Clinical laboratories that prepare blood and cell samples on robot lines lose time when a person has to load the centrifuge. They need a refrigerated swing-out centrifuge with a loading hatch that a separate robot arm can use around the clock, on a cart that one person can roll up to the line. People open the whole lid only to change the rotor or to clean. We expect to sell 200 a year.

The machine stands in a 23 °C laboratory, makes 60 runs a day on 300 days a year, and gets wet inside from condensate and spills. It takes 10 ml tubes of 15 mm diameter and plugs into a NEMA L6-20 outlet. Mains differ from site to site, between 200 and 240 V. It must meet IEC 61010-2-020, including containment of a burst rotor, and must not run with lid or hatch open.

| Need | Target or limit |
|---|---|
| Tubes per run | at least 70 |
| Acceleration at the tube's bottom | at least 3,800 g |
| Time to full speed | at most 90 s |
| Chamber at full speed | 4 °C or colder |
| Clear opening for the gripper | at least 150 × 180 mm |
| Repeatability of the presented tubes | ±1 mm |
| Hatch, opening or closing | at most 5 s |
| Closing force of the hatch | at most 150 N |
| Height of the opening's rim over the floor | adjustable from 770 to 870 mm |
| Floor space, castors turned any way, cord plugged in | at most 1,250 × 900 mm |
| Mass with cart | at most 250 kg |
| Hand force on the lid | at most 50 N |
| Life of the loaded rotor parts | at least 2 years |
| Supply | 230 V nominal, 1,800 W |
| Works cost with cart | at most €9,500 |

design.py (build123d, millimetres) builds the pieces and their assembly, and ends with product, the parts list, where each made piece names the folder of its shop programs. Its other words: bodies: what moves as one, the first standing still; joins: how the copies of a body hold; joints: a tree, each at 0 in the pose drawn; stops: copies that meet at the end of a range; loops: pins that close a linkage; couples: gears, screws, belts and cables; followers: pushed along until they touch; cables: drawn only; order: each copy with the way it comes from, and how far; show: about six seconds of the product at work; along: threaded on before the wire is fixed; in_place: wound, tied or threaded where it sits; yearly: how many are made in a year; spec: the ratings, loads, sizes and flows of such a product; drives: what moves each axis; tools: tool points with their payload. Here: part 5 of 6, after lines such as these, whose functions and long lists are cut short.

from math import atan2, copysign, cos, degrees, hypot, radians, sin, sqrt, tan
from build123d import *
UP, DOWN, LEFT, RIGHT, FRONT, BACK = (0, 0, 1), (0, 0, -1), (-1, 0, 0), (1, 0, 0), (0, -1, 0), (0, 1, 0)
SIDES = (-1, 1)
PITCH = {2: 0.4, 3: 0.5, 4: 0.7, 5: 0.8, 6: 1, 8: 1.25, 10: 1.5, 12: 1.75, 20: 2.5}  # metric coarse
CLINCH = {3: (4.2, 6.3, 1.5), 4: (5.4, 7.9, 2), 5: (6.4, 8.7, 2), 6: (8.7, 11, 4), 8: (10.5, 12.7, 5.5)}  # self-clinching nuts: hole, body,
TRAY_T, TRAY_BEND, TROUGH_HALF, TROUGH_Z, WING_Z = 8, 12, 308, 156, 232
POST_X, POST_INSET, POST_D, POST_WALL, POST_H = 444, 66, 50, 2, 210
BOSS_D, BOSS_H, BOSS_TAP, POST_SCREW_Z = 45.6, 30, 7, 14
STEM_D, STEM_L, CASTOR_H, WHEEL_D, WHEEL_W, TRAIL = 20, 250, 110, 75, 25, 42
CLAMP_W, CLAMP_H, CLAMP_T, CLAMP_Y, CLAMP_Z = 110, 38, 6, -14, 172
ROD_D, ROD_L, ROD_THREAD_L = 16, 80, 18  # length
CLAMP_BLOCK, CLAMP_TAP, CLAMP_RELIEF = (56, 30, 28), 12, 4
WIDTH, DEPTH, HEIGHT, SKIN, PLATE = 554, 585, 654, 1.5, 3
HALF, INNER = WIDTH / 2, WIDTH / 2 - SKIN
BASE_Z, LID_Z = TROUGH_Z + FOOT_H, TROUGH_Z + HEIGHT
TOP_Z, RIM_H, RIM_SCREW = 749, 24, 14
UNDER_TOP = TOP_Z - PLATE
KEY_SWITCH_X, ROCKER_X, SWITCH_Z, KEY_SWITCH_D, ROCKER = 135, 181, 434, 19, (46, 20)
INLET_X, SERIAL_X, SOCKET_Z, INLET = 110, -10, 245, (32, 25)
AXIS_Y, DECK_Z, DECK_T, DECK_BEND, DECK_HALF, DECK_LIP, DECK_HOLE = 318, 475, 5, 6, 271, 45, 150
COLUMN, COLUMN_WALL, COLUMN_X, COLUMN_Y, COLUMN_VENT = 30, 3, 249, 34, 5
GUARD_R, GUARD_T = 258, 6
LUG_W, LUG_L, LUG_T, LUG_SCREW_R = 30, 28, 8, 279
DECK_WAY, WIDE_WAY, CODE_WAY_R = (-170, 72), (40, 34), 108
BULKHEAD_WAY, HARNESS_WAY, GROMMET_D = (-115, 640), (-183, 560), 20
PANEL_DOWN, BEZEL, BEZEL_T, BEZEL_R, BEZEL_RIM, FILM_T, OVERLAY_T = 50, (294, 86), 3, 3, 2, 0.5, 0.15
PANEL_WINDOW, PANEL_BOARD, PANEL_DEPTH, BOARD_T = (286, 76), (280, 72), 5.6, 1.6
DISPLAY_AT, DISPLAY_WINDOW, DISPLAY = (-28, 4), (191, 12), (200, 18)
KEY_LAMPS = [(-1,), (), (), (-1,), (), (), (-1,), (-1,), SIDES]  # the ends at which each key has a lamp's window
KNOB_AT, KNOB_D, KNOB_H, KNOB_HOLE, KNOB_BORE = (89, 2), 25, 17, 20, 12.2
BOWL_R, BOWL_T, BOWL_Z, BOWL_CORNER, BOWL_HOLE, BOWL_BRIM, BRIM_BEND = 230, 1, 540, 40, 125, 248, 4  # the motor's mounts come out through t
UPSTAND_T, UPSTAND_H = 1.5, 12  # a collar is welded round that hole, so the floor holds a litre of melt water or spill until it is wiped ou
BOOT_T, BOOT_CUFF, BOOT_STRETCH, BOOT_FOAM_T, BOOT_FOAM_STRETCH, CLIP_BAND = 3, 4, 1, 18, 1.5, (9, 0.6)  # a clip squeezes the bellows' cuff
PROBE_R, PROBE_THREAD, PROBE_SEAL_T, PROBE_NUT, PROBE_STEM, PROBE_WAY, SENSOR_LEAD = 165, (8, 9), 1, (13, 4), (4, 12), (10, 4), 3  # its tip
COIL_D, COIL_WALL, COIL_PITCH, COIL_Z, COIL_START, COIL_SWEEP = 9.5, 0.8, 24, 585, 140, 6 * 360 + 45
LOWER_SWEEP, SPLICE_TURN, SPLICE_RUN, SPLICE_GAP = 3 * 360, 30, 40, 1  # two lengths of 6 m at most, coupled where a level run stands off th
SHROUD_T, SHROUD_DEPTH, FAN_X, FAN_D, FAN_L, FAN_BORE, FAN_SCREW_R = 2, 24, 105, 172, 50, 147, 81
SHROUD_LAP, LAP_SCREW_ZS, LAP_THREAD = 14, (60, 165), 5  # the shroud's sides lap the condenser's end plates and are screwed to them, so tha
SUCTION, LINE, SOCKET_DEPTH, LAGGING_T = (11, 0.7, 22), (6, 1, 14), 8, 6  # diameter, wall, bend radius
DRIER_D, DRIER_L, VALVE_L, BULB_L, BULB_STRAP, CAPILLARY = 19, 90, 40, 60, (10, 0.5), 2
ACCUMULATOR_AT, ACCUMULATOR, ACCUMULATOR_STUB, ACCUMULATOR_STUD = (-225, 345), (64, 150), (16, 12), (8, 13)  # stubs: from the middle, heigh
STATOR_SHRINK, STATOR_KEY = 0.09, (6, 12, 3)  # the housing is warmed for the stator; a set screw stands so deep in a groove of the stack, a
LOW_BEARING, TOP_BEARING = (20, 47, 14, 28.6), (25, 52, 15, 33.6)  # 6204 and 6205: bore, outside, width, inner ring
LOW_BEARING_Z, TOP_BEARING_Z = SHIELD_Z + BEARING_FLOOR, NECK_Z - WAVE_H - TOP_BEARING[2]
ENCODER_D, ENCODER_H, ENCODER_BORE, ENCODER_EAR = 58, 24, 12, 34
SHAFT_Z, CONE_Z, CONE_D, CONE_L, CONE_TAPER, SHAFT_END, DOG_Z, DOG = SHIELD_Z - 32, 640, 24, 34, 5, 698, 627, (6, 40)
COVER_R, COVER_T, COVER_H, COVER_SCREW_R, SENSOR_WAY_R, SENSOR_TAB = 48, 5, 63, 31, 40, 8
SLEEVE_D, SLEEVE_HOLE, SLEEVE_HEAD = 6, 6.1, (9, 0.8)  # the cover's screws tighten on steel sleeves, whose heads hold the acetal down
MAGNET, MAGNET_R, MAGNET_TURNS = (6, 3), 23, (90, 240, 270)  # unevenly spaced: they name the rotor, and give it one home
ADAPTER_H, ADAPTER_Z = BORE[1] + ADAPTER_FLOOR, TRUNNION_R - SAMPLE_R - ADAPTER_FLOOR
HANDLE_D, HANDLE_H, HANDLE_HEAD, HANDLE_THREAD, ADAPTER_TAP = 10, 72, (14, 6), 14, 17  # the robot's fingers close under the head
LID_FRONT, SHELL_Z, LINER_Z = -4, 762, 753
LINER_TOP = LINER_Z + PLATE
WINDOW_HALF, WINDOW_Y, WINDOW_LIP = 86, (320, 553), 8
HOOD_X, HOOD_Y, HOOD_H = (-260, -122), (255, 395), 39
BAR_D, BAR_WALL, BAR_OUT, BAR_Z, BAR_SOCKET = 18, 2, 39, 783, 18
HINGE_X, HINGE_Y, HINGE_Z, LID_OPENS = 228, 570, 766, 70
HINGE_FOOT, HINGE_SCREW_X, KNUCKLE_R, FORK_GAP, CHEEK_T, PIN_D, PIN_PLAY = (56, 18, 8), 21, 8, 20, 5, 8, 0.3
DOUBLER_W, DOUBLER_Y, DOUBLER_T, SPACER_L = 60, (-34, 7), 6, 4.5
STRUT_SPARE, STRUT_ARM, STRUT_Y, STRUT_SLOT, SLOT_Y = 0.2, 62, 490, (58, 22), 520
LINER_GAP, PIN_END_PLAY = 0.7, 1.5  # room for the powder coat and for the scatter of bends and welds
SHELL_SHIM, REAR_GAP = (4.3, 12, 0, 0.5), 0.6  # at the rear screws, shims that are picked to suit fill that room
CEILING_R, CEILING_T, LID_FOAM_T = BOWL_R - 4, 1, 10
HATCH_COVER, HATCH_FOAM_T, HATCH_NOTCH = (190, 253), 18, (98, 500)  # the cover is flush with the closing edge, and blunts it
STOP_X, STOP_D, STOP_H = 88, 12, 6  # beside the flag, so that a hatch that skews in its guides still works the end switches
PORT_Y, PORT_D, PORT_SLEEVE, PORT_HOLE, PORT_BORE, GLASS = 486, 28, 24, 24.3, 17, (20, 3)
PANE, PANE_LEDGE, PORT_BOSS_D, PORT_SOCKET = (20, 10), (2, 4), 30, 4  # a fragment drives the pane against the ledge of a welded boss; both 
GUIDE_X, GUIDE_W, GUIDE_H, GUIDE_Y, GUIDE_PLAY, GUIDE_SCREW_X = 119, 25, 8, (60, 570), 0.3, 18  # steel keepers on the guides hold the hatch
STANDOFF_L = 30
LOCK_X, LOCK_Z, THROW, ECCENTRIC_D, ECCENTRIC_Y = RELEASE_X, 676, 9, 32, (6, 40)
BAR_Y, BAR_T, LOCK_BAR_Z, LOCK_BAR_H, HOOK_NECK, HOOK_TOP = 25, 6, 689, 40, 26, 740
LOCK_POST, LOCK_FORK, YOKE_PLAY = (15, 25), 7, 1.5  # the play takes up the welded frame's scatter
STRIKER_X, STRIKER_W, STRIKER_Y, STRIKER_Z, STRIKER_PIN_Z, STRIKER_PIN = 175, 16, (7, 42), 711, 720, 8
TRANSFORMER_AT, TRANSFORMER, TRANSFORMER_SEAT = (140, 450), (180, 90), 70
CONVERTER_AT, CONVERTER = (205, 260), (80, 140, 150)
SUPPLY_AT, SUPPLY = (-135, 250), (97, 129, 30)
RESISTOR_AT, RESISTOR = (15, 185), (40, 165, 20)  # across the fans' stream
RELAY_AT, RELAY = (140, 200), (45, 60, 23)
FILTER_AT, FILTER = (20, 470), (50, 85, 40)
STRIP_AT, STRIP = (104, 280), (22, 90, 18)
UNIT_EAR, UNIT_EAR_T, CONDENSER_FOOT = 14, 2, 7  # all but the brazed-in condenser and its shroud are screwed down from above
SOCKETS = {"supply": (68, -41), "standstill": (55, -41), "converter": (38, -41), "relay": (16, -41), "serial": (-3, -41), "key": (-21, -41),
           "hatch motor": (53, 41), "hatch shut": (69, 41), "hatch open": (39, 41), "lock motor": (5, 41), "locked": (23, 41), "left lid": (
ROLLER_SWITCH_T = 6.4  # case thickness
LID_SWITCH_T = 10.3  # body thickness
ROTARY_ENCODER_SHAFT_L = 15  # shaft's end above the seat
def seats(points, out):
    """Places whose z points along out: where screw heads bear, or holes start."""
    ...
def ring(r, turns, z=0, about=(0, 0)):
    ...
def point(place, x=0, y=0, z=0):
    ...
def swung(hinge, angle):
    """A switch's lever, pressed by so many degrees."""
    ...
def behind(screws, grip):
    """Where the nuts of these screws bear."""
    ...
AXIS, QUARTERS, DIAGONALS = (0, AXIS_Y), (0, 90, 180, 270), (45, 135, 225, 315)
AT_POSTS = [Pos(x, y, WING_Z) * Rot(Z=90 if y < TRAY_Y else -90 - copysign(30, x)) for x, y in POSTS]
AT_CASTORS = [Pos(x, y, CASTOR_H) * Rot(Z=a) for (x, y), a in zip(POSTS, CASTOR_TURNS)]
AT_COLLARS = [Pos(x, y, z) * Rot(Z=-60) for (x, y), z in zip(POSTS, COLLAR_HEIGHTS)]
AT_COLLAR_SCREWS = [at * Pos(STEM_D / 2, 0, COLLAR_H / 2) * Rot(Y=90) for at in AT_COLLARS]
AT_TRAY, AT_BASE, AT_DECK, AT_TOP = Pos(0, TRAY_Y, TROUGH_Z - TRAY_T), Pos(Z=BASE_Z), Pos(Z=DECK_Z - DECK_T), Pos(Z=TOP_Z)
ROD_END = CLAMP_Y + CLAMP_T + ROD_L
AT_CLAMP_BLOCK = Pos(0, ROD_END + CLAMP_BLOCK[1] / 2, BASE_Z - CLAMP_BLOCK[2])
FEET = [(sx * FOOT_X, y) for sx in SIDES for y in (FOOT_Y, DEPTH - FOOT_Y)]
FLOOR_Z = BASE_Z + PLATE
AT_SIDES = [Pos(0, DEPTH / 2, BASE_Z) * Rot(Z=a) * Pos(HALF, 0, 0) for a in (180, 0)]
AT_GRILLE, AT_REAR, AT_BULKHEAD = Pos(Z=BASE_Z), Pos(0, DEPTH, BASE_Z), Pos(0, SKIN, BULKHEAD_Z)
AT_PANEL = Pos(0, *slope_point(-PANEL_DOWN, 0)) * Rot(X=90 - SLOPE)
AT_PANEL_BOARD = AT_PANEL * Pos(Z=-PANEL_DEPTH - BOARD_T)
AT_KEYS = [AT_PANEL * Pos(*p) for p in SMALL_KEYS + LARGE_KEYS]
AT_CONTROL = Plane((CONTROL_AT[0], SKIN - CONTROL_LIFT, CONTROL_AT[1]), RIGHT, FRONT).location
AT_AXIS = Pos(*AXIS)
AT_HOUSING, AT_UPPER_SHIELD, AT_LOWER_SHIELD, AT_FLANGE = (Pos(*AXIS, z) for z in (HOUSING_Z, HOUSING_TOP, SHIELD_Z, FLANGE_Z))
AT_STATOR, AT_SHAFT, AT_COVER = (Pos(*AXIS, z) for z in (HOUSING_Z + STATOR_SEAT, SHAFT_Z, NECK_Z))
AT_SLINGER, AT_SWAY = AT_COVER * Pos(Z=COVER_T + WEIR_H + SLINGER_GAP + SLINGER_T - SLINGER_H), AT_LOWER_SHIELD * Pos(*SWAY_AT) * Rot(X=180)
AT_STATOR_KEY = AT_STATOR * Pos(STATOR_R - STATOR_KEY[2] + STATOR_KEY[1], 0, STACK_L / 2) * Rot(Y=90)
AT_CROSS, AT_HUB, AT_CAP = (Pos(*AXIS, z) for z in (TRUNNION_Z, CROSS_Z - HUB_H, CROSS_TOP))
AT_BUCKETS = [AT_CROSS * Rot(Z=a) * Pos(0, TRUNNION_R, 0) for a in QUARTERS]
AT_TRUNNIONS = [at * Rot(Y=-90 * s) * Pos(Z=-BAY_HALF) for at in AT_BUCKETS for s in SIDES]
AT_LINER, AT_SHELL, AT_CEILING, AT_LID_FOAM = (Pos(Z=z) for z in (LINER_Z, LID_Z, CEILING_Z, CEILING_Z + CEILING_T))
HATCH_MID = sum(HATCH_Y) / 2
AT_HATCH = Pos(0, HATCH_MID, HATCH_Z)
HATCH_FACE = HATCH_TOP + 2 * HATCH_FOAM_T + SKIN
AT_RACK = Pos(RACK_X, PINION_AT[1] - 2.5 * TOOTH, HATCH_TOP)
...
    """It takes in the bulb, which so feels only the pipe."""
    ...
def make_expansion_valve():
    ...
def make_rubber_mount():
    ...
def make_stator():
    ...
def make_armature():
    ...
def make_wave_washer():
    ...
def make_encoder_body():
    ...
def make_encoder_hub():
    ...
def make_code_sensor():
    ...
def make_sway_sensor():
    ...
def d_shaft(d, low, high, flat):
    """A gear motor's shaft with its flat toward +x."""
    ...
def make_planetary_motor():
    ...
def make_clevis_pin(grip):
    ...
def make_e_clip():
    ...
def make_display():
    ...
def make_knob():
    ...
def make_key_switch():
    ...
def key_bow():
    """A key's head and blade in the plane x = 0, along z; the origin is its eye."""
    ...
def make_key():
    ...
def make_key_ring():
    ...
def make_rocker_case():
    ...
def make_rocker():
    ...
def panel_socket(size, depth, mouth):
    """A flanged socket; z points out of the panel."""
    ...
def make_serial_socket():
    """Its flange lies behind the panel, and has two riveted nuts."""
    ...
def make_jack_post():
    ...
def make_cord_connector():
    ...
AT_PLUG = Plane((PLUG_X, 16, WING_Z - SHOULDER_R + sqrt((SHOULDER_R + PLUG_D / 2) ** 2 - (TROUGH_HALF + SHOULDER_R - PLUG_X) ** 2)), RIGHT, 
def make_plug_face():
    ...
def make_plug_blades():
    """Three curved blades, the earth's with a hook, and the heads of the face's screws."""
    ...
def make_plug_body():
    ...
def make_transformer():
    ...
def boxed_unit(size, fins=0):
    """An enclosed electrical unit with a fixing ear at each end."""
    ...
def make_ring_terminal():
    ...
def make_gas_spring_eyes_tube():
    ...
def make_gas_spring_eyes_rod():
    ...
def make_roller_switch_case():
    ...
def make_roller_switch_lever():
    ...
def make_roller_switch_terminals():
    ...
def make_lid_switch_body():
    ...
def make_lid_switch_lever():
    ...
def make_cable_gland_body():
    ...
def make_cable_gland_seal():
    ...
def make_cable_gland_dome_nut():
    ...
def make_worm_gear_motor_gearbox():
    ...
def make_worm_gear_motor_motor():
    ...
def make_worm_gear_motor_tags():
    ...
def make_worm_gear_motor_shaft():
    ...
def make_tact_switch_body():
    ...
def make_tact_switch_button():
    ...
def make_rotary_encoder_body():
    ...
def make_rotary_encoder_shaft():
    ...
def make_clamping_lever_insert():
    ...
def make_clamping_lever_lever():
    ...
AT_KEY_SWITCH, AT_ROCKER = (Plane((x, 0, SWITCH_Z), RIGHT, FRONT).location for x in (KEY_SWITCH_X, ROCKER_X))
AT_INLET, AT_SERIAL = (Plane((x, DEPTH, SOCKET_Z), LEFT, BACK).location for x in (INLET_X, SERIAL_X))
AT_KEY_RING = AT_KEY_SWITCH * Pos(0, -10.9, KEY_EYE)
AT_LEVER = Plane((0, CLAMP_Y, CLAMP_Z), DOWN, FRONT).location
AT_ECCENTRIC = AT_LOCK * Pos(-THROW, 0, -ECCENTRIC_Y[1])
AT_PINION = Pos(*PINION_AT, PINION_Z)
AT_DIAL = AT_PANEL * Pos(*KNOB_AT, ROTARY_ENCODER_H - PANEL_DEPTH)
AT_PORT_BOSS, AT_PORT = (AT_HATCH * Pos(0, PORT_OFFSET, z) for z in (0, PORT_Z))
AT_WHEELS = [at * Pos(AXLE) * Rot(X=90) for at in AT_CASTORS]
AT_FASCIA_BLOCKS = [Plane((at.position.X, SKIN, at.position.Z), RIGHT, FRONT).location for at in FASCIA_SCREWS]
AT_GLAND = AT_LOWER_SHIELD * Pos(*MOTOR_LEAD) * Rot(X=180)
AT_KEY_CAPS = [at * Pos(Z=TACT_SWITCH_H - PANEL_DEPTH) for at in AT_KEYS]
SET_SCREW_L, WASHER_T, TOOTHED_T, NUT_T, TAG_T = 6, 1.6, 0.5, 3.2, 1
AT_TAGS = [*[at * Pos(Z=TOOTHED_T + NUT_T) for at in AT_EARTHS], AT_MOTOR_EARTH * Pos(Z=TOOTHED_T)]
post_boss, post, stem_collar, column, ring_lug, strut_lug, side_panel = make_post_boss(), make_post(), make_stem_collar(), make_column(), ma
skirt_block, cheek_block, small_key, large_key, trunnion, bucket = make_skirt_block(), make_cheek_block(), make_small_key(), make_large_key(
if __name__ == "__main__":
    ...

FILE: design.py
    adapter, adapter_stem, hinge_cheek, hinge_block, handle_block = make_adapter(), make_adapter_stem(), make_hinge_cheek(), make_hinge_block(), make_handle_block()
    hatch_insulation, hatch_guide, striker, lock_post = make_hatch_insulation(), make_hatch_guide(), make_striker(), make_lock_post()
    lower_side_panel, side_rail, switch_guard, lid_switch, lid_lever = make_lower_side_panel(), make_side_rail(), make_switch_guard(), make_lid_switch_body(), make_lid_switch_lever()
    castor_stem, castor_fork, castor_pedal, castor_wheel, post_cap, foot = make_castor_stem(), make_castor_fork(), make_castor_pedal(), make_castor_wheel(), make_post_cap(), make_foot()
    castor_brake, castor_tyre, lamp_key, hatch_keeper, switch_plate = make_castor_brake(), make_castor_tyre(), make_lamp_key(), make_hatch_keeper(), make_switch_plate()
    fan_frame, fan_impeller, rubber_mount, board_post = make_fan_frame(), make_fan_impeller(), make_rubber_mount(), make_board_post()
    strut_tube, strut_rod, clevis_pin, lock_pin, e_clip = make_gas_spring_eyes_tube(), make_gas_spring_eyes_rod(), make_clevis_pin(PIN_GRIP), make_clevis_pin(LOCK_POST[1]), make_e_clip()
    tact_body, tact_button = make_tact_switch_body(), make_tact_switch_button()
    foot_nut, standoff, magnet, striker_pin = hexagon_nut(13, 8, 6.8), hexagon_nut(7, 4, STANDOFF_L), sleeve(0, MAGNET[0], 0, MAGNET[1]), sleeve(0, STRIKER_PIN, 0, STRIKER_Y[1] - STRIKER_Y[0])
    low_rings, top_rings, tapping_screw, jack_post = bearing_rings(*LOW_BEARING), bearing_rings(*TOP_BEARING), make_tapping_screw(), make_jack_post()
    button = {size: make_button_screw(*size) for size in ((3, 6), (3, 8), (3, 20), (4, 6), (4, 8), (4, 10), (4, 12), (4, 14), (4, 16), (5, 8), (5, 10), (5, 14), (6, 12), (6, 16), (8, 12), (8, 16))}
    cap = {size: make_cap_screw(*size) for size in ((2, 10), (3, 5), (3, 14), (3, 16), (3, 18), (5, 20), (5, 55), (6, 10), (6, 12), (6, 16), (6, 30), (8, 80))}
    clinch = {m: make_clinch_nut(m) for m in CLINCH}
    ring_terminal, earth_nut, jam_nut, hinge_doubler = make_ring_terminal(), hexagon_nut(7, 4, NUT_T), hexagon_nut(30, STEM_D, 10), make_hinge_doubler()
    toothed_washer, lock_nut, ceiling_spacer, shell_shim = sleeve(4.3, 8, 0, TOOTHED_T), make_lock_nut(), sleeve(4.3, 8, 0, LID_FOAM_T), sleeve(*SHELL_SHIM)
    handle_washer, mount_washer, eye_spacer, hatch_stop = sleeve(6.4, 12, 0, WASHER_T), sleeve(8.4, 16, 0, WASHER_T), sleeve(8.4, 14, 0, SPACER_L), make_hatch_stop()
    cover_sleeve, collar_screw, collar_tip = make_cover_sleeve(), make_set_screw_brass_screw(), make_set_screw_brass_tip()

    assembly = Compound(children=[
        AT_BASE * make_base_pan(),  # Base pan-1
        *[Pos(s * COLUMN_X, y, FLOOR_Z) * column for s in SIDES for y in (COLUMN_Y, DEPTH - COLUMN_Y)],  # Column
        AT_DECK * make_motor_deck(),  # Motor deck-1
        Pos(*AXIS, DECK_Z) * make_guard_ring(),  # Guard ring-1
        *[AT_AXIS * Rot(Z=a) * Pos(GUARD_R + GUARD_T, 0, UNDER_TOP - LUG_T) * ring_lug for a in DIAGONALS],  # Ring lug
        *[Pos(x, STRUT_Y, DECK_Z) * strut_lug for x in FORK_XS],  # Strut lug
        *[at * lock_post for at in AT_LOCK_POSTS],  # Lock post
        *[Pos(*p, BASE_Z) * foot for p in FEET],  # Foot
        *[Pos(*p, FLOOR_Z) * foot_nut for p in FEET],  # Foot nut
        AT_TOP * make_top_plate(),  # Top plate-1
        AT_BULKHEAD * make_bulkhead(),  # Bulkhead-1
        *[at * side_panel for at in AT_SIDES],  # Side panel
        *[at * lower_side_panel for at in AT_SIDES],  # Lower side panel
        *[at * side_rail for at in AT_SIDES],  # Side rail
        *[at * button[4, 8] for at in SEAM_SCREWS],  # Seam screw
        AT_GRILLE * make_grille(),  # Grille-1
        AT_REAR * make_rear_panel(),  # Rear panel-1
        *[at * button[4, 8] for at in SIDE_SCREWS],  # Side screw
        *[at * button[4, 8] for at in REAR_SCREWS],  # Rear screw
        *[at * button[4, 8] for at in GRILLE_SCREWS],  # Grille screw
        *[at * button[4, 10] for at in GRILLE_TOP_SCREWS],  # Grille top screw
        *[at * button[5, 10] for at in BULKHEAD_SCREWS],  # Bulkhead screw
        *[at * button[6, 12] for at in LUG_SCREWS],  # Lug screw
        *[at * button[5, 8] for at in TOP_SCREWS],  # Top screw
        *[at * clinch[4] for at in BASE_NUTS],  # Base nut
        *[at * clinch[4] for at in TOP_NUTS],  # Top nut
        *[at * clinch[5] for at in BULKHEAD_NUTS],  # Bulkhead nut
        Pos(*DECK_WAY, DECK_Z - DECK_T) * make_grommet(*WIDE_WAY, DECK_T),  # Deck grommet-1
        AT_DECK * Pos(0, AXIS_Y - CODE_WAY_R) * make_grommet(GROMMET_D, 15, DECK_T),  # Sensor grommet-1
        AT_DECK * Pos(0, AXIS_Y - PROBE_R) * make_grommet(*PROBE_WAY, DECK_T),  # Probe grommet-1
        Pos(*HARNESS_WAY, UNDER_TOP) * make_grommet(GROMMET_D, 13, PLATE),  # Grommet-1
        Pos(BULKHEAD_WAY[0], SKIN, BULKHEAD_WAY[1]) * Rot(X=-90) * make_grommet(*WIDE_WAY, PLATE),  # Bulkhead grommet-1

        Location() * make_fascia(),  # Fascia-1
        *[at * skirt_block for at in AT_FASCIA_BLOCKS[:2]],  # Skirt block
        *[at * cheek_block for at in AT_FASCIA_BLOCKS[2:]],  # Cheek block
        *[at * button[5, 14] for at in FASCIA_SCREWS],  # Fascia screw
        AT_PANEL * make_panel_bezel(),  # Panel bezel-1
        AT_PANEL * Pos(Z=BEZEL_T - OVERLAY_T - FILM_T) * make_panel_film(),  # Panel film-1
        AT_PANEL * Pos(Z=BEZEL_T - OVERLAY_T) * make_panel_overlay(),  # Panel overlay-1
        *[at * small_key for at, lamps in zip(AT_KEY_CAPS[:6], KEY_LAMPS) if not lamps],  # Parameter key
        *[at * lamp_key for at, lamps in zip(AT_KEY_CAPS[:6], KEY_LAMPS) if lamps],  # Lamp key
        *[at * large_key for at in AT_KEY_CAPS[6:8]],  # Start key
        AT_KEY_CAPS[8] * make_stop_key(),  # Stop key-1
        AT_PANEL_BOARD * make_panel_board(),  # Panel board-1
        *[at * Pos(Z=-PANEL_DEPTH) * tact_body for at in AT_KEYS],  # Tact switch
        *[at * Pos(Z=-PANEL_DEPTH) * tact_button for at in AT_KEYS],  # Tact button
        AT_PANEL * Pos(*DISPLAY_AT, -PANEL_DEPTH) * make_display(),  # Display-1
        AT_DIAL * make_rotary_encoder_body(),  # Dial encoder-1

        AT_DIAL * make_rotary_encoder_shaft(),  # Dial shaft-1
        AT_DIAL * Pos(Z=ROTARY_ENCODER_SHAFT_L - KNOB_BORE) * make_knob(),  # Knob-1
        *[at * tapping_screw for at in PANEL_SCREWS],  # Panel screw
        AT_KEY_SWITCH * make_key_switch(),  # Key switch-1
        AT_KEY_SWITCH * Pos(Z=-SKIN - 3) * hexagon_nut(22, KEY_SWITCH_D, 3),  # Key switch nut-1
        AT_KEY_SWITCH * make_key(),  # Key-1
        AT_KEY_RING * Pos(0, 3.8, 0) * make_key_ring(),  # Key ring-1
        AT_KEY_RING * Pos(0, -7.1, 0) * Rot(X=-90) * key_bow(),  # Spare key-1
        AT_ROCKER * make_rocker_case(),  # Mains switch-1
        AT_ROCKER * make_rocker(),  # Mains rocker-1

        Pos(*AXIS, DECK_Z) * make_insulation(),  # Insulation-1
        Pos(*AXIS, BOWL_Z) * make_bowl(),  # Bowl-1
        Pos(*AXIS, BOWL_Z) * make_bowl_collar(),  # Bowl collar-1
        AT_COIL * make_evaporator_coil(),  # Evaporator coil-1
        AT_COIL * ON_TO_UPPER * make_inlet_coil(),  # Inlet coil-1
        AT_COUPLING * sleeve(COIL_D + 0.1, COIL_D + 2 * COIL_WALL, -SOCKET_DEPTH, SOCKET_DEPTH + SPLICE_GAP),  # Coil coupling-1
        Pos(*AXIS, TOP_Z) * make_rim_gasket(),  # Rim gasket-1
        AT_PROBE * Pos(Z=PROBE_SEAL_T) * make_chamber_probe(),  # Chamber probe-1
        AT_PROBE * sleeve(PROBE_THREAD[0], PROBE_NUT[0], 0, PROBE_SEAL_T),  # Probe seal-1
        AT_PROBE * Pos(Z=-BOWL_T - PROBE_NUT[1]) * hexagon_nut(PROBE_NUT[0], PROBE_THREAD[0], PROBE_NUT[1]),  # Probe nut-1
        AT_CONDENSER * make_condenser(),  # Condenser-1
        *[at * button[4, 8] for at in CONDENSER_SCREWS],  # Condenser screw
        AT_SHROUD * make_fan_shroud(),  # Fan shroud-1
        *[at * button[4, 8] for at in SHROUD_SCREWS],  # Shroud screw
        *[at * button[4, 8] for at in LAP_SCREWS],  # Shroud side screw
        *[at * fan_frame for at in AT_FANS],  # Fan frame
        *[at * fan_impeller for at in AT_FANS],  # Fan impeller
        *[at * button[4, 8] for at in FAN_SCREWS],  # Fan screw
        *[at * clinch[4] for at in SHROUD_NUTS],  # Shroud nut
        AT_COMPRESSOR * make_compressor(),  # Compressor-1
        *[at * cap[6, 30] for at in COMPRESSOR_SCREWS],  # Compressor screw
        *[at * clinch[6] for at in COMPRESSOR_NUTS],  # Compressor nut
        Pos(*LIQUID_STUB[:2], DRIER_Z) * make_filter_drier(),  # Filter drier-1
        Pos(*INLET_TAIL[:2], VALVE_Z) * make_expansion_valve(),  # Expansion valve-1
        AT_BULB * make_valve_bulb(),  # Valve bulb-1
        AT_BULB * make_bulb_strap(),  # Bulb strap-1
        AT_ACCUMULATOR * make_accumulator(),  # Accumulator-1
        behind([AT_ACCUMULATOR], PLATE)[0] * foot_nut,  # Accumulator nut-1
        Pos(RETURN_RUN[0]) * make_return_pipe(),  # Return pipe-1
        Pos(SUCTION_RUN[0]) * make_suction_pipe(),  # Suction pipe-1
        Pos(DISCHARGE_RUN[0]) * make_discharge_pipe(),  # Discharge pipe-1
        Pos(LIQUID_RUN[0]) * make_liquid_pipe(),  # Liquid pipe-1
        Pos(SUCTION_RUN[0]) * Pos(Z=SOCKET_DEPTH) * make_suction_lagging(),  # Suction lagging-1
        Pos(RETURN_RUN[0]) * Pos(Z=SOCKET_DEPTH) * make_return_lagging(),  # Return lagging-1
        AT_ACCUMULATOR * make_accumulator_lagging(),  # Accumulator lagging-1
        Pos(*INLET_TAIL[:2]) * sleeve(COIL_D, COIL_D + 2 * LAGGING_T, VALVE_Z + VALVE_L, DECK_Z - DECK_T),  # Inlet lagging-1

        Pos(*TRANSFORMER_AT, FLOOR_Z) * make_transformer(),  # Transformer-1
        TRANSFORMER_SCREW[0] * cap[8, 80],  # Transformer screw-1
        TRANSFORMER_NUT[0] * clinch[8],  # Transformer nut-1
        AT_UNITS[0] * boxed_unit(CONVERTER, 14),  # Frequency converter-1
        AT_UNITS[1] * boxed_unit(SUPPLY),  # Power supply-1
        AT_UNITS[2] * boxed_unit(RESISTOR, 2),  # Brake resistor-1
        AT_UNITS[3] * boxed_unit(RELAY),  # Cooling relay-1
        AT_UNITS[4] * boxed_unit(FILTER),  # Mains filter-1
        AT_UNITS[5] * boxed_unit(STRIP),  # Terminal block-1
        *[at * button[4, 6] for at in UNIT_SCREWS],  # Unit screw
        *[at * button[4, 16] for at in EARTH_SCREWS],  # Earth screw
        *[at * toothed_washer for at in (*AT_EARTHS, AT_MOTOR_EARTH)],  # Earth washer
        *[at * Pos(Z=TOOTHED_T) * earth_nut for at in AT_EARTHS],  # Earth nut
        *[at * ring_terminal for at in AT_TAGS],  # Earth terminal
        *[at * Pos(Z=TAG_T) * lock_nut for at in AT_TAGS[:-1]],  # Earth lock nut
        AT_TAGS[-1] * Pos(Z=TAG_T) * button[4, 8],  # Motor earth screw-1
        AT_INLET * panel_socket(INLET, 26, 18),  # Mains inlet-1
        AT_SERIAL * Pos(Z=-SKIN) * make_serial_socket(),  # Serial socket-1
        *[at * jack_post for at in JACK_POSTS],  # Jack post
        *[at * button[3, 6] for at in SOCKET_SCREWS],  # Socket screw
        *[at * clinch[3] for at in SOCKET_NUTS],  # Socket nut
        AT_INLET * make_cord_connector(),  # Cord connector-1
        AT_PLUG * make_plug_body(),  # Plug body-1
        AT_PLUG * make_plug_face(),  # Plug face-1
        AT_PLUG * make_plug_blades(),  # Plug blades-1
        AT_CONTROL * make_control_board(),  # Control board-1
        *[at * board_post for at in BOARD_POSTS],  # Board post
        *[at * button[3, 6] for at in BOARD_SCREWS],  # Board screw
        AT_LOCK_SWITCH * make_roller_switch_case(),  # Microswitch-1
        AT_LOCK_SWITCH * make_roller_switch_terminals(),  # Switch terminals-1
        AT_LOCK_SWITCH * swung(ROLLER_HINGE, ROLLER_PRESS) * make_roller_switch_lever(),  # Switch lever-1
        *[at * lid_switch for at in AT_HATCH_SWITCHES],  # Hatch switch
        *[at * swung(LID_SWITCH_PIVOT, pressed) * lid_lever for at, pressed in zip(AT_HATCH_SWITCHES, HATCH_SWITCH_STATES)],  # Hatch switch lever
        *[at * switch_plate for at in AT_SWITCH_PLATES],  # Switch plate
        *[at * cap[3, 5] for at in SWITCH_PLATE_SCREWS],  # Switch plate screw
        *[at * cap[3, 14] for at in SWITCH_SCREWS],  # Switch screw
        *[at * cap[2, 10] for at in LOCK_SWITCH_SCREWS],  # Lock switch screw
        *[at * lid_switch for at in AT_LID_SWITCHES],  # Lid switch
        *[at * swung(LID_SWITCH_PIVOT, LID_SWITCH_PRESS) * lid_lever for at in AT_LID_SWITCHES],  # Lid switch lever
        *[at * switch_guard for at in AT_LID_SWITCHES],  # Switch guard
        *[at * cap[3, 16] for at in LID_SWITCH_SCREWS],  # Lid switch screw

        *[Pos(p) * rubber_mount for p in MOUNTS],  # Motor mount
        *[at * button[8, 12] for at in MOUNT_LOW_SCREWS],  # Lower mount screw
        *[at * mount_washer for at in MOUNT_TOP_SCREWS],  # Mount washer
        *[at * Pos(Z=WASHER_T) * button[8, 16] for at in MOUNT_TOP_SCREWS],  # Upper mount screw
        AT_FLANGE * make_motor_flange(),  # Motor flange-1
        AT_HOUSING * make_motor_housing(),  # Motor housing-1
        AT_UPPER_SHIELD * make_upper_shield(),  # Upper shield-1
        AT_LOWER_SHIELD * make_lower_shield(),  # Lower shield-1
        *[at * cap[5, 20] for at in MOTOR_TOP_SCREWS + MOTOR_LOW_SCREWS],  # Shield screw
        *[at * cap[6, 16] for at in BRIM_SCREWS],  # Motor screw
        AT_GLAND * make_cable_gland_body(),  # Gland body-1
        AT_GLAND * make_cable_gland_seal(),  # Gland seal-1
        AT_GLAND * make_cable_gland_dome_nut(),  # Gland nut-1
        AT_STATOR * make_stator(),  # Stator-1
        AT_STATOR_KEY * make_set_screw(*STATOR_KEY[:2]),  # Stator set screw-1
        AT_STATOR * make_armature(),  # Armature-1
        AT_SHAFT * make_spindle_shaft(),  # Spindle shaft-1
        Pos(*AXIS, LOW_BEARING_Z) * low_rings[0],  # Lower bearing inner-1
        Pos(*AXIS, LOW_BEARING_Z) * low_rings[1],  # Lower bearing outer-1
        Pos(*AXIS, TOP_BEARING_Z) * top_rings[0],  # Upper bearing inner-1
        Pos(*AXIS, TOP_BEARING_Z) * top_rings[1],  # Upper bearing outer-1
        Pos(*AXIS, TOP_BEARING_Z + TOP_BEARING[2]) * make_wave_washer(),  # Wave washer-1
        AT_LOWER_SHIELD * make_encoder_body(),  # Encoder body-1
        AT_LOWER_SHIELD * make_encoder_hub(),  # Encoder hub-1
        AT_LOWER_SHIELD * Pos(ENCODER_BORE / 2 + SET_SCREW_L, 0, -ENCODER_H - 4) * Rot(Y=90) * make_set_screw(3, SET_SCREW_L),  # Encoder set screw-1
        *[at * button[3, 8] for at in ENCODER_SCREWS],  # Encoder screw
        AT_COVER * make_motor_cover(),  # Motor cover-1
        *[at * cover_sleeve for at in COVER_SCREWS],  # Cover sleeve
        *[at * Pos(Z=SLEEVE_HEAD[1]) * button[4, 12] for at in COVER_SCREWS],  # Cover screw
        AT_SLINGER * make_slinger(),  # Slinger-1
        AT_SWAY * make_sway_sensor(),  # Imbalance sensor-1
        AT_COVER * Pos(Z=COVER_T) * make_code_sensor(),  # Rotor code sensor-1
        SENSOR_SCREW[0] * button[3, 20],  # Sensor screw-1
        Pos(*AXIS, BOWL_Z) * make_bellows(),  # Bellows-1
        Pos(*AXIS, BOWL_Z + UPSTAND_H - BOOT_FOAM_T) * make_bellows_insulation(),  # Bellows insulation-1
        Pos(*AXIS, BOWL_Z + CUFF_Z + 0.5) * make_bellows_clip(),  # Bellows clip-1
        Pos(-DOG[1] / 2, AXIS_Y, DOG_Z) * Rot(Y=90) * sleeve(0, DOG[0], 0, DOG[1]),  # Drive dog-1

        AT_CROSS * make_rotor_cross(),  # Rotor cross-1
        AT_HUB * make_rotor_hub(),  # Rotor hub-1
        AT_CAP * make_hub_cap(),  # Hub cap-1
        AT_HUB * Pos(Z=HUB_SEAT) * make_clamp_nut(),  # Clamp nut-1
        *[at * cap[5, 55] for at in HUB_SCREWS],  # Hub screw
        *[AT_HUB * Pos(p) * magnet for p in ring(MAGNET_R, MAGNET_TURNS)],  # Code magnet
        *[at * trunnion for at in AT_TRUNNIONS],  # Trunnion
        *[at * bucket for at in AT_BUCKETS],  # Bucket
        *[at * Pos(Z=ADAPTER_Z) * adapter for at in AT_BUCKETS],  # Adapter
        *[at * Pos(Z=ADAPTER_Z + ADAPTER_H) * adapter_stem for at in AT_BUCKETS],  # Adapter stem

        AT_LOCK_BRACKET * make_lock_bracket(),  # Lock bracket-1
        *[at * button[5, 8] for at in BRACKET_SCREWS],  # Bracket screw
        *[at * clinch[5] for at in BRACKET_NUTS],  # Bracket nut
        AT_LOCK_MOTOR * make_planetary_motor(),  # Lock motor-1
        AT_LOCK_MOTOR * Rot(Z=90) * d_shaft(8, -15, 20, 14),  # Lock shaft-1
        *[at * button[3, 8] for at in LOCK_MOTOR_SCREWS],  # Lock motor screw
        AT_ECCENTRIC * make_lock_eccentric(),  # Lock eccentric-1
        AT_ECCENTRIC * Pos(THROW, 3 + 8, ECCENTRIC_SCREW_Z) * Rot(X=-90) * make_set_screw(5, 8),  # Eccentric set screw-1
        Pos(0, BAR_Y, LOCK_BAR_Z) * make_lock_bar(),  # Lock bar-1
        *[at * lock_pin for at in AT_LOCK_PINS],  # Lock pin
        *[at * Pos(Z=-LOCK_POST[1] - PIN_END_PLAY - 0.73) * e_clip for at in AT_LOCK_PINS],  # Lock pin clip

        *[at * hinge_block for at in AT_HINGES],  # Hinge block
        *[at * Pos(Z=-PLATE) * hinge_doubler for at in AT_HINGES],  # Hinge doubler
        *[at * button[6, 16] for at in HINGE_SCREWS],  # Hinge screw
        *[at * strut_tube for at in AT_STRUTS],  # Strut tube
        *[at * Pos(X=-STRUT_IN) * strut_rod for at in AT_STRUTS],  # Strut rod
        *[at * Pos(Z=-CHEEK_T - z) * eye_spacer for at in AT_PINS[2:] for z in (SPACER_L, FORK_GAP)],  # Eye spacer
        *[at * clevis_pin for at in AT_PINS],  # Clevis pin
        *[at * Pos(Z=-PIN_GRIP - PIN_END_PLAY - 0.73) * e_clip for at in AT_PINS],  # Pin clip
        AT_LINER * make_lid_liner(),  # Lid liner-1
        *[Pos(x, HINGE_Y, HINGE_Z) * hinge_cheek for x in FORK_XS],  # Hinge cheek
        *[at * striker for at in AT_STRIKERS],  # Striker
        *[at * Pos(0, STRIKER_Y[0], STRIKER_PIN_Z - STRIKER_Z) * Rot(X=-90) * striker_pin for at in AT_STRIKERS],  # Striker pin

        *[at * button[5, 8] for at in STRIKER_SCREWS],  # Striker screw
        AT_SHELL * make_lid_shell(),  # Lid shell-1
        Pos(sum(HOOD_X) / 2, sum(HOOD_Y) / 2, LID_Z + HOOD_H) * make_drive_hood(),  # Drive hood-1
        AT_LID_FOAM * make_lid_insulation(),  # Lid insulation-1
        AT_CEILING * make_lid_ceiling(),  # Lid ceiling-1
        *[at * ceiling_spacer for at in behind(CEILING_SCREWS, CEILING_T)],  # Ceiling spacer
        *[at * button[4, 14] for at in CEILING_SCREWS],  # Ceiling screw
        *[at * button[4, 8] for at in SHELL_SCREWS],  # Shell screw
        *[at * clinch[4] for at in SHELL_NUTS],  # Shell nut
        *[at * Pos(Z=-SKIN - REAR_GAP) * shell_shim for at in SHELL_SCREWS],  # Shell shim
        *[at * handle_block for at in AT_GRIPS],  # Handle block
        Pos(0, LID_FRONT - BAR_OUT, BAR_Z) * Rot(Y=90) * make_handle_bar(),  # Handle bar-1
        *[at * handle_washer for at in GRIP_SCREWS],  # Handle washer
        *[at * Pos(Z=WASHER_T) * cap[6, 16] for at in GRIP_SCREWS],  # Handle screw
        *[at * clinch[6] for at in HANDLE_NUTS],  # Handle nut
        Pos(0, sum(WINDOW_Y) / 2, LINER_TOP) * make_hatch_seal(),  # Hatch seal-1
        *[at * hatch_guide for at in AT_GUIDES],  # Hatch guide
        *[at * Pos(Z=GUIDE_H) * hatch_keeper for at in AT_GUIDES],  # Hatch keeper
        *[at * button[5, 14] for at in GUIDE_SCREWS],  # Guide screw
        *[at * Pos(Z=-STOP_H) * hatch_stop for at in STOP_SCREWS],  # Hatch stop
        *[at * cap[6, 10] for at in STOP_SCREWS],  # Stop screw
        AT_HATCH * make_hatch_plate(),  # Hatch plate-1
        *[AT_HATCH * Pos(Z=PLATE + k * HATCH_FOAM_T) * hatch_insulation for k in (0, 1)],  # Hatch insulation
        Pos(0, HATCH_MID, HATCH_FACE) * make_hatch_cover(),  # Hatch cover-1
        AT_PORT_BOSS * make_port_boss(),  # Port boss-1
        AT_PORT_BOSS * sleeve(0, PANE[0], 0, PANE[1]),  # Port pane-1
        AT_PORT * make_sight_port(),  # Sight port-1
        AT_PORT * Pos(Z=PORT_L + 1) * sleeve(0, GLASS[0], -GLASS[1], 0),  # Sight glass-1
        AT_RACK * make_hatch_rack(),  # Hatch rack-1
        *[at * cap[3, 18] for at in RACK_SCREWS],  # Rack screw
        *[at * standoff for at in STANDOFFS],  # Drive standoff
        *[at * button[4, 8] for at in STANDOFF_SCREWS],  # Standoff screw
        AT_DRIVE_PLATE * make_drive_plate(),  # Drive plate-1
        AT_HATCH_MOTOR * make_worm_gear_motor_gearbox(),  # Hatch gearbox-1
        AT_HATCH_MOTOR * make_worm_gear_motor_motor(),  # Hatch motor-1
        AT_HATCH_MOTOR * make_worm_gear_motor_tags(),  # Hatch motor tags-1
        AT_HATCH_MOTOR * make_worm_gear_motor_shaft(),  # Hatch shaft-1
        *[at * button[4, 8] for at in WORM_SCREWS],  # Hatch motor screw
        AT_PINION * make_hatch_pinion(),  # Hatch pinion-1
        AT_PINION * Pos(3 + SET_SCREW_L, 0, PINION_SCREW_Z) * Rot(Y=90) * make_set_screw(4, SET_SCREW_L),  # Pinion set screw-1

        AT_TRAY * make_cart_tray(),  # Cart tray-1
        *[at * post_boss for at in AT_POSTS],  # Post boss
        *[at * post for at in AT_POSTS],  # Post
        *[at * Pos(Z=POST_H) * post_cap for at in AT_POSTS],  # Post cap
        *[at * button[4, 8] for at in POST_SCREWS],  # Post screw
        *[at * castor_stem for at in AT_CASTORS],  # Castor stem
        *[at * Pos(Z=BOSS_H) * jam_nut for at in AT_POSTS],  # Jam nut
        *[at * castor_fork for at in AT_CASTORS],  # Castor fork
        *[at * castor_brake for at in AT_CASTORS],  # Castor brake
        *[at * castor_pedal for at in AT_CASTORS],  # Castor pedal
        *[at * castor_wheel for at in AT_WHEELS],  # Castor wheel
        *[at * castor_tyre for at in AT_WHEELS],  # Castor tyre
        *[at * stem_collar for at in AT_COLLARS],  # Stem collar
        *[at * collar_screw for at in AT_COLLAR_SCREWS],  # Collar set screw
        *[at * collar_tip for at in AT_COLLAR_SCREWS],  # Collar screw tip
        Pos(0, CLAMP_Y, TROUGH_Z) * make_clamp_plate(),  # Clamp plate-1
        Pos(0, CLAMP_Y + CLAMP_T, CLAMP_Z) * Rot(X=-90) * make_clamp_rod(),  # Clamp rod-1
        AT_CLAMP_BLOCK * make_clamp_block(),  # Clamp block-1
        *[at * cap[6, 12] for at in CLAMP_SCREWS],  # Clamp screw
        AT_LEVER * make_clamping_lever_insert(),  # Lever stud-1
        AT_LEVER * make_clamping_lever_lever(),  # Clamp lever-1
    ])


def copies(name, count, first=1):
    return [f"{name}-{k}" for k in range(first, first + count)]


def thread(d, start, end, male=False, pitch=None):
    return {"male": male, "d": d, "pitch": pitch or PITCH[d], "from": list(start), "to": list(end)}


def threads_under(places, m, own, skip, depth):
    return [thread(m, point(own.inverse() * at, z=-skip), point(own.inverse() * at, z=-skip - depth)) for at in places]


def made(name, material, finish, folder=None, **more):
    return {name: {"folder": folder or name.lower().replace(" ", "_"), "material": material, "finish": finish, **more}}


def bought(name, sold_as, material, finish, grams, *threads, **more):
    return {name: {"bought": sold_as, "material": material, "finish": finish, "grams": grams, **({"threads": list(threads)} if threads else {}), **more}}


def standard(sold_as, *names, **more):
    return {name: {"bought": sold_as, **more} for name in names}


def patched(sold_as, *names, **more):
    """Screws whose grip is too short to keep their preload are bought with a polyamide patch in the thread; it bears being undone for service."""
    return standard(f"{sold_as} with thread lock patch to DIN 267-28", *names, **more)


def unit(name, sold_as, finish, grams):
    return bought(name, sold_as, "aluminium", finish, grams)


def joint(name, kind, on, moves, place, axis=UP, **more):
    """A joint at a place, along one of that place's own axes."""
    return {"name": name, "type": kind, "on": on, "moves": moves, "at": point(place), "axis": tuple(Vector(point(place, *axis)) - place.position), **more}


def put(names, way=UP, travel=60, **more):
    return {"put": [names] if isinstance(names, str) else names, "from": way, "travel": travel, **more}


def put_along(names, *moves):
    return {"put": [names] if isinstance(names, str) else names, "path": moves}


def one_by_one(names, places, travel=30, axis=UP):
    """Each copy comes in along its own axis."""
    return [put(n, tuple(Vector(point(at, *axis)) - at.position), travel) for n, at in zip(names, places)]


def with_nuts(piece):
    """A sheet, and then its self-clinching nuts."""
    return [put(piece), *[step for name, places, sheet in CLINCHED if sheet == piece for step in one_by_one(copies(name, len(places)), places, 10)]]


def cable(d, colour, body, *corners):
    """A cable along straight runs with rounded corners; a name among the corners changes the body."""
    named = []
    for corner in corners:
        if isinstance(corner, str):
            body = corner
        else:
            named.append((body, Vector(corner)))
    through = [[named[0][0], tuple(named[0][1]), tuple((named[1][1] - named[0][1]).normalized())]]
    for (_, a), (on, b), (_, c) in zip(named, named[1:], named[2:]):
        cut = min(4.5 * d, 0.48 * (b - a).length, 0.48 * (c - b).length)
        for end, way in ((a, -1), (c, 1)):
            toward = (end - b).normalized()
            through.append([on, tuple(b + toward * cut), tuple(toward * way)])
    through.append([named[-1][0], tuple(named[-1][1]), tuple((named[-1][1] - named[-2][1]).normalized())])
    return {"d": d, "finish": colour, "through": through}


def socket(name, out=0):
    return point(AT_CONTROL, *SOCKETS[name], BOARD_T + out)


def through_wall(name):
    """From a socket of the control board back through the bulkhead's grommet, where the cables lie four by four."""
    row, column = divmod(list(SOCKETS).index(name), 4)
    x, z = BULKHEAD_WAY[0] + 6 * (column - 1.5), BULKHEAD_WAY[1] + 6 * (row - 1.5)
    return [socket(name), socket(name, 36), (x, socket(name, 36)[1], z), (x, 42, z)]


def down_from(name, level):
    """On down through the deck's grommet, where they lie three by three, to a level under the deck."""
    row, column = divmod(list(SOCKETS).index(name), 3)
    x, y = DECK_WAY[0] + 8 * (column - 1), DECK_WAY[1] + 8 * (row - 1)
    return [*through_wall(name), (x, y, DECK_Z + 40), (x, y, level)]


def lid_harness(name, shift):
    """On along the left side, up beside the hinge and into the lid."""
    x, y, z = HARNESS_WAY[0] + shift, HARNESS_WAY[1] - abs(shift) / 2, BULKHEAD_WAY[1] + 2 * shift
    side = -(INNER + GUARD_R + GUARD_T) / 2
    return [*through_wall(name), (side, 170, z), (side, 480, z), (-258, 548, z), (x - 20, y, z), (x, y, z + 25), (x, y, HINGE_Z + 4), "lid", (x, y - 45, HINGE_Z + 8)]


def earth(k):
    """Into the barrel of an earth terminal."""
    return [point(AT_TAGS[k], 38, 0, 2.5), point(AT_TAGS[k], 18, 0, 2.5)]


def on_unit(k, x, y, level):
    """From a terminal on top of an electrical unit, so far from its middle, up to a level."""
    x, y, z = point(AT_UNITS[k], x, y, UNIT_SIZES[k][2])
    return [(x, y, z), (x, y, level)]


def lid_lead(at):
    """Into a lid or hatch switch's common terminal."""
    return [point(at, -9, -45, LID_SWITCH_T / 2), point(at, -9, -15.9, LID_SWITCH_T / 2)]


def lead(at):
    """Into a microswitch's middle terminal."""
    return [point(at, 0.8, -28, ROLLER_SWITCH_T / 2), point(at, 0.8, -9.3, ROLLER_SWITCH_T / 2)]


STEEL, SHEET, TURNING, ALLOY, ALUMINIUM = "mild steel S235", "steel DC01", "free-cutting steel 11SMnPb30", "alloy steel 42CrMo4", "aluminium 6061-T6"
WHITE, ZINC, BLACK, GREY = "#e4e2da paint", "zinc steel", "black plastic", "grey plastic"
PANEL_OUT = tuple(Plane(AT_PANEL).z_dir)
PANEL_IN = tuple(-Plane(AT_PANEL).z_dir)
KEYS = ["Lamp key-1", *copies("Parameter key", 2), "Lamp key-2", *copies("Parameter key", 2, 3), *copies("Start key", 2), "Stop key-1"]
FOUR, THREE, TWO = (1, 2, 3, 4), (1, 2, 3), (1, 2)
WORM_UNIT, SWITCH_UNITS = ["Hatch gearbox-1", "Hatch motor-1", "Hatch motor tags-1"], [[f"Hatch switch-{k}", f"Hatch switch lever-{k}"] for k in TWO]
CASTOR, FAN = "swivel castor 75 x 25 with total brake and long M20 stem, 125 kg", "external-rotor fan motor with impeller 172 x 50, 230 V 27 W, 2700 rpm"
MOTOR_SET, ENCODER = "brushless stator and rotor set 120 x 70, three-phase 230 V 1200 W, 2.5 N m, 6200 rpm, with PTC thermistor", "hollow-shaft encoder 58 mm, bore 12, 4096 lines and index, 5 V, 500 kHz, 12000 rpm"
WORM_MOTOR, PLANET_MOTOR = "worm gear motor 24 V 30 rpm, 1.8 N m, 58 x 40, shaft 8 mm", "planetary gear motor 36 mm, 24 V 20 rpm, 3 N m, shaft 8 mm"
STRUT, MICROSWITCH = "gas spring with eyes 8/18, stroke 100, length 285, 400 N", "sealed subminiature microswitch with lever, roller, 20 x 10, changeover, gold contacts, 30 V 0.1 A, IP67"
TACT, DIAL = "tactile switch 6 x 6 x 4.3, surface mount, 1.6 N", "rotary encoder 11 mm, 20 detents, 20 pulses, shaft 15"
KEY_SWITCH, MAINS_SWITCH, LEVER = "key switch 19 mm, two positions, 24 V 1 A", "rocker switch with thermal breaker, two poles, 250 V 16 A", "adjustable clamping lever M10 x 25, lever 92 mm, zinc"
BRASS_TIPPED = "set screw with brass tip M6 x 6, socket 3"
PLUG, LID_SWITCH, GLAND = "twist-lock plug NEMA L6-20, 250 V 20 A", "sealed lever microswitch V3, long lever 50 mm, gold contacts, 30 V 0.1 A, IP67", "brass cable gland M20 x 1.5, cable 7 to 13 mm, IP68"
LAGGING, EARTH_STACK = "elastomeric insulating foam tape 50 x 3, two layers", ("Earth washer", "Earth nut", "Earth terminal", "Earth lock nut")
UNIT_WAYS = [("Brake resistor-1", 5, (340, 0, 0)), ("Cooling relay-1", 7, (200, 0, 0)), ("Terminal block-1", 11, (200, 0, 0)),
             ("Frequency converter-1", 1, (140, 0, 0)), ("Power supply-1", 3, (-220, 0, 0)), ("Mains filter-1", 9, (0, 200, 0))]  # each with its first screw, and its way out
CLINCHED = [("Base nut", BASE_NUTS, "Base pan-1"), ("Compressor nut", COMPRESSOR_NUTS, "Base pan-1"), ("Transformer nut", TRANSFORMER_NUT, "Base pan-1"),
            ("Top nut", TOP_NUTS, "Top plate-1"), ("Bulkhead nut", BULKHEAD_NUTS, "Bulkhead-1"), ("Bracket nut", BRACKET_NUTS, "Lock bracket-1"),
            ("Shroud nut", SHROUD_NUTS, "Fan shroud-1"), ("Socket nut", SOCKET_NUTS, "Rear panel-1"), ("Shell nut", SHELL_NUTS, "Lid liner-1"), ("Handle nut", HANDLE_NUTS, "Lid liner-1")]

product = {
    "name": "Refrigerated robotic centrifuge on a cart",
    "yearly": 200,
    "pieces": {
        **made("Base pan", STEEL, WHITE), **made("Column", STEEL, WHITE), **made("Motor deck", STEEL, WHITE), **made("Guard ring", STEEL, WHITE),
        **made("Ring lug", STEEL, WHITE), **made("Strut lug", STEEL, WHITE), **made("Top plate", STEEL, WHITE), **made("Bulkhead", STEEL, ZINC),
        **made("Side panel", SHEET, WHITE), **made("Lower side panel", SHEET, WHITE), **made("Side rail", STEEL, ZINC), **made("Grille", SHEET, WHITE), **made("Rear panel", SHEET, WHITE),
        **made("Fascia", "ABS V0", "#e0dad0 paint"), **made("Skirt block", "ABS", GREY), **made("Cheek block", "ABS", GREY),
        **made("Panel bezel", "ABS", BLACK), **made("Panel film", "PET", "#2a2a2e plastic"), **made("Panel overlay", "PET", "clear", flexible=True),
        **made("Parameter key", "acrylic", "white plastic", "small_key"), **made("Lamp key", "acrylic", "white plastic"),
        **made("Start key", "acrylic", "#3a9a70 plastic", "large_key"), **made("Stop key", "acrylic", "#c8484c plastic"),
        **made("Panel board", "FR4", "green"), **made("Control board", "FR4", "green"),
        **made("Bowl", "stainless steel 304", "stainless steel"), **made("Bowl collar", "stainless steel 304", "stainless steel"), **made("Evaporator coil", "copper", "copper"), **made("Inlet coil", "copper", "copper"),
        **made("Rim gasket", "foam", "black rubber"), **made("Fan shroud", "galvanised steel DX51D", ZINC),
        **made("Return pipe", "copper", "copper"), **made("Suction pipe", "copper", "copper"), **made("Discharge pipe", "copper", "copper"), **made("Liquid pipe", "copper", "copper"),
        **made("Motor flange", STEEL, ZINC), **made("Motor housing", ALUMINIUM, "aluminium"), **made("Upper shield", ALUMINIUM, "aluminium"), **made("Lower shield", ALUMINIUM, "aluminium"),
        **made("Spindle shaft", ALLOY, "steel", threads=[thread(12, (0, 0, CONE_Z + CONE_L + 3 - SHAFT_Z), (0, 0, SHAFT_END - SHAFT_Z), True)]),
        **made("Motor cover", "acetal (POM)", BLACK), **made("Slinger", "stainless steel 303", "stainless steel"), **made("Bellows", "rubber EPDM", "black rubber"),
        **made("Bellows insulation", "foam", "dark grey plastic"),
        **made("Rotor cross", ALLOY, "nickel"), **made("Rotor hub", "stainless steel 303", "stainless steel"), **made("Hub cap", ALUMINIUM, "#3fa0a0 anodised aluminium"),
        **made("Clamp nut", "stainless steel 303", "stainless steel", threads=[thread(12, (0, 0, 0), (0, 0, NUT_TAP))]), **made("Trunnion", ALLOY, "nickel"),
        **made("Bucket", "aluminium 7075-T6", "black anodised aluminium"),
        **made("Adapter", "PP", "light grey plastic", threads=[thread(8, (0, 0, ADAPTER_H), (0, 0, ADAPTER_H - ADAPTER_TAP))]),
        **made("Adapter stem", "acetal (POM)", BLACK, threads=[thread(8, (0, 0, -2), (0, 0, -HANDLE_THREAD), True)]),
        **made("Lock bracket", STEEL, ZINC), **made("Lock eccentric", "brass C360", "brass"), **made("Lock bar", "structural steel S355", ZINC), **made("Lock post", STEEL, WHITE),
        **made("Switch guard", STEEL, ZINC),
        **made("Hinge block", STEEL, ZINC), **made("Hinge doubler", STEEL, ZINC), **made("Lid liner", STEEL, WHITE), **made("Hinge cheek", STEEL, WHITE), **made("Striker", STEEL, ZINC),
        **made("Lid shell", SHEET, WHITE), **made("Drive hood", SHEET, WHITE), **made("Lid insulation", "foam", "dark grey plastic"), **made("Lid ceiling", "stainless steel 304", "stainless steel"),
        **made("Handle block", "PA12", BLACK), **made("Handle bar", "aluminium 6063-T6", "aluminium"),
        **made("Hatch seal", "foam", "black rubber"), **made("Hatch guide", "acetal (POM)", "white plastic"), **made("Hatch keeper", STEEL, ZINC), **made("Switch plate", STEEL, ZINC),
        **made("Hatch plate", "stainless steel 304", "stainless steel"),
        **made("Hatch insulation", "foam", "dark grey plastic"), **made("Hatch cover", SHEET, "#d2d4d0 paint"),
        **made("Port boss", "stainless steel 304", "stainless steel"), **made("Sight port", ALUMINIUM, "black anodised aluminium"),
        **made("Hatch rack", "steel C45", ZINC), **made("Drive plate", STEEL, ZINC), **made("Hatch pinion", "steel C45", ZINC),
        **made("Cart tray", STEEL, WHITE), **made("Post boss", STEEL, WHITE), **made("Post", STEEL, WHITE), **made("Stem collar", TURNING, ZINC), **made("Clamp plate", STEEL, WHITE),
        **made("Clamp rod", TURNING, "blackened steel", threads=[thread(10, (0, 0, ROD_L + 3), (0, 0, ROD_L + ROD_THREAD_L), True)]),
        **made("Clamp block", ALUMINIUM, "aluminium", threads=threads_under(seats([(0, ROD_END, CLAMP_Z)], FRONT), 10, AT_CLAMP_BLOCK, CLAMP_RELIEF, CLAMP_BLOCK[1] - CLAMP_RELIEF)),

        **standard("ISO7380 M3x6", "Socket screw", "Board screw"), **standard("ISO7380 M3x8", "Lock motor screw"),
        **standard("ISO7380 M3x20", "Sensor screw"), **standard("ISO7380 M4x10", "Grille top screw"),
        **standard("ISO7380 M4x8", "Side screw", "Rear screw", "Grille screw", "Shell screw", finish="stainless steel"), **standard("ISO7380 M4x8", "Fan screw", "Motor earth screw"),
        **standard("ISO7380 M4x12", "Cover screw"), **standard("ISO7380 M4x14", "Ceiling screw", finish="stainless steel"), **standard("ISO7380 M4x16", "Earth screw"),
        **standard("ISO7380 M5x8", "Top screw", "Bracket screw"), **standard("ISO7380 M5x14", "Fascia screw", "Guide screw"),
        **standard("ISO7380 M6x16", "Hinge screw"), **standard("ISO7380 M8x16", "Upper mount screw"),
        **standard("ISO4762 M3x14", "Switch screw"), **standard("ISO4762 M2x10", "Lock switch screw"),
        **standard("ISO4762 M3x16", "Lid switch screw"), **standard("ISO4762 M3x18", "Rack screw"),
        **standard("ISO4762 M5x20", "Shield screw"), **standard("ISO4762 M6x16", "Motor screw", "Handle screw"),
        **standard("ISO4762 M5x55", "Hub screw"), **standard("ISO4762 M6x30", "Compressor screw"), **standard("ISO4762 M8x80", "Transformer screw"),
        **patched("ISO7380 M4x8", "Seam screw", "Post screw", finish="stainless steel"), **patched("ISO7380 M4x8", "Condenser screw", "Shroud screw", "Shroud side screw", "Standoff screw", "Hatch motor screw"),
        **patched("ISO7380 M3x8", "Encoder screw"), **patched("ISO7380 M4x6", "Unit screw"), **patched("ISO7380 M5x8", "Striker screw"), **patched("ISO7380 M5x10", "Bulkhead screw"),
        **patched("ISO7380 M6x12", "Lug screw"), **patched("ISO7380 M8x12", "Lower mount screw"), **patched("ISO4762 M3x5", "Switch plate screw"), **patched("ISO4762 M6x12", "Clamp screw"),
        **patched("ISO4762 M6x10", "Stop screw"),
        **standard("ISO4026 M3x6", "Encoder set screw"), **standard("ISO4026 M4x6", "Pinion set screw"), **standard("ISO4026 M5x8", "Eccentric set screw"), **standard("ISO4026 M6x12", "Stator set screw"),
        **standard("TAPPING 2.2x6.5", "Panel screw"), **standard("ISO4032 M8", "Foot nut", "Accumulator nut"), **standard("ISO4035 M8", "Probe nut"), **standard("ISO4035 M20", "Jam nut"), **standard("DIN6799 6", "Pin clip", "Lock pin clip"), **standard("MAGNET 6x3", "Code magnet"),
        **standard("CLINCH M3", "Socket nut"), **standard("CLINCH M4", "Base nut", "Top nut", "Shroud nut", "Shell nut"), **standard("CLINCH M5", "Bulkhead nut", "Bracket nut"), **standard("CLINCH M6", "Handle nut", "Compressor nut"),
        **standard("ISO4032 M4", "Earth nut"), **standard("ISO10511 M4", "Earth lock nut"),
        **standard("ISO7089 M6", "Handle washer"), **standard("ISO7089 M8", "Mount washer"), **standard("ISO2338 6x40", "Drive dog"), **standard("ISO2338 8x35", "Striker pin"),
        **standard("BEARING 6204", "Lower bearing inner", "Lower bearing outer"), **standard("BEARING 6205", "Upper bearing inner", "Upper bearing outer"),

        **bought("Foot", "machine foot 50 x 34 with M8 stud", "rubber", "grey rubber", 130, thread(8, (0, 0, 0), (0, 0, 13), True)),
        **bought("Deck grommet", "rubber grommet 40 x 34 for 5 mm plate", "rubber", "black rubber", 5), **bought("Grommet", "rubber grommet 20 x 13 for 3 mm sheet", "rubber", "black rubber", 2),
        **bought("Sensor grommet", "rubber grommet 20 x 15 for 5 mm plate", "rubber", "black rubber", 2), **bought("Bulkhead grommet", "rubber grommet 40 x 34 for 3 mm sheet", "rubber", "black rubber", 4),
        **bought("Insulation", "two-part polyurethane foam, 45 g/l", "foam", "#d9c98a plastic", 760), **bought("Probe grommet", "rubber grommet 10 x 4 for 5 mm plate", "rubber", "black rubber", 0.8),
        **bought("Suction lagging", LAGGING, "foam", "black rubber", 17), **bought("Inlet lagging", LAGGING, "foam", "black rubber", 1.2),
        **bought("Return lagging", LAGGING, "foam", "black rubber", 7), **bought("Accumulator lagging", LAGGING, "foam", "black rubber", 19),
        **bought("Bellows clip", "worm-drive hose clip 250 to 270, band 9 mm, stainless", "stainless steel 304", "stainless steel", 46),
        **bought("Tact switch", TACT, "PA6", BLACK, 0.25), **bought("Tact button", TACT, "acetal (POM)", GREY, 0.025),
        **bought("Display", "character LCD module 40 x 1, I2C, yellow-green backlight, 5 V 60 mA", "glass", "#a4b83c plastic", 40),
        **bought("Dial encoder", DIAL, "zinc steel", ZINC, 4), **bought("Dial shaft", DIAL, "aluminium", "aluminium", 1.05), **bought("Knob", "push-on control knob 25 mm for a 6 mm D shaft", "ABS", BLACK, 7),
        **bought("Key switch", KEY_SWITCH, "zinc", BLACK, 35, thread(KEY_SWITCH_D, (0, 0, 0), (0, 0, -12), True, 1)), **bought("Key", KEY_SWITCH, "brass", "dark nickel", 18),
        **bought("Key switch nut", "panel nut M19x1", "brass", "nickel", 3, thread(KEY_SWITCH_D, (0, 0, 0), (0, 0, 3), pitch=1)),
        **bought("Key ring", "split key ring 18 mm", "spring steel", "nickel", 0.6), **bought("Spare key", "spare key for the key switch", "brass", "dark nickel", 8),
        **bought("Mains switch", MAINS_SWITCH, "PA6", BLACK, 40), **bought("Mains rocker", MAINS_SWITCH, "PA6", "white plastic", 3),
        **bought("Chamber probe", "air temperature probe with M8 nylon body, NTC 10 kilohm, IP68", "PA6", BLACK, 1.6, thread(PROBE_THREAD[0], (0, 0, 0), (0, 0, -PROBE_THREAD[1]), True)),
        **bought("Probe seal", "flat sealing washer 8 x 13 x 1, EPDM", "rubber EPDM", "black rubber", 0.1),
        **bought("Condenser", "finned-tube condenser 426 x 200 x 66, 1500 W, R452A", "aluminium", "#3a2622 paint", 5400, *threads_under(CONDENSER_SCREWS, 4, AT_CONDENSER, PLATE, CONDENSER_FOOT),
                 *threads_under(LAP_SCREWS, 4, AT_CONDENSER, SHROUD_T, LAP_THREAD)),
        **bought("Fan frame", FAN, "aluminium", "black paint", 650), **bought("Fan impeller", FAN, "steel", "black paint", 350),
        **bought("Compressor", "hermetic compressor R452A, 230 V 450 W, 850 W of cooling at -15 C, high starting torque, with start relay, capacitor and overload cut-out", "steel", "black paint", 12500),
        **bought("Filter drier", "copper filter drier 19 x 90", "copper", "copper", 45),
        **bought("Expansion valve", "thermostatic expansion valve R452A, 900 W, 5 K superheat, pressure limit at -10 C, solder ends 6 and 9.5", "brass", "brass", 150),
        **bought("Valve bulb", "the expansion valve's sensing bulb 11 x 60, on its capillary", "copper", "copper", 22), **bought("Bulb strap", "copper bulb clamp strap 10 x 0.5", "copper", "copper", 2.6, flexible=True),
        **bought("Accumulator", "suction accumulator 64 x 150, 0.4 l, with oil return, solder ends 11 and M8 stud, 30 bar", "steel", "black paint", 750,
                 thread(ACCUMULATOR_STUD[0], (0, 0, 0), (0, 0, -ACCUMULATOR_STUD[1]), True)),
        **bought("Coil coupling", "copper solder coupling for 9.5 mm tube", "copper", "copper", 3.7),
        **bought("Transformer", "toroidal autotransformer 200, 208, 230 and 240 V, 2500 VA, with thermal fuse", "steel", BLACK, 12000),

        **bought("Transformer nut", "self-clinching nut M8", "steel", ZINC, 3.5, thread(8, (0, 0, CLINCH[8][2]), (0, 0, -0.9))),
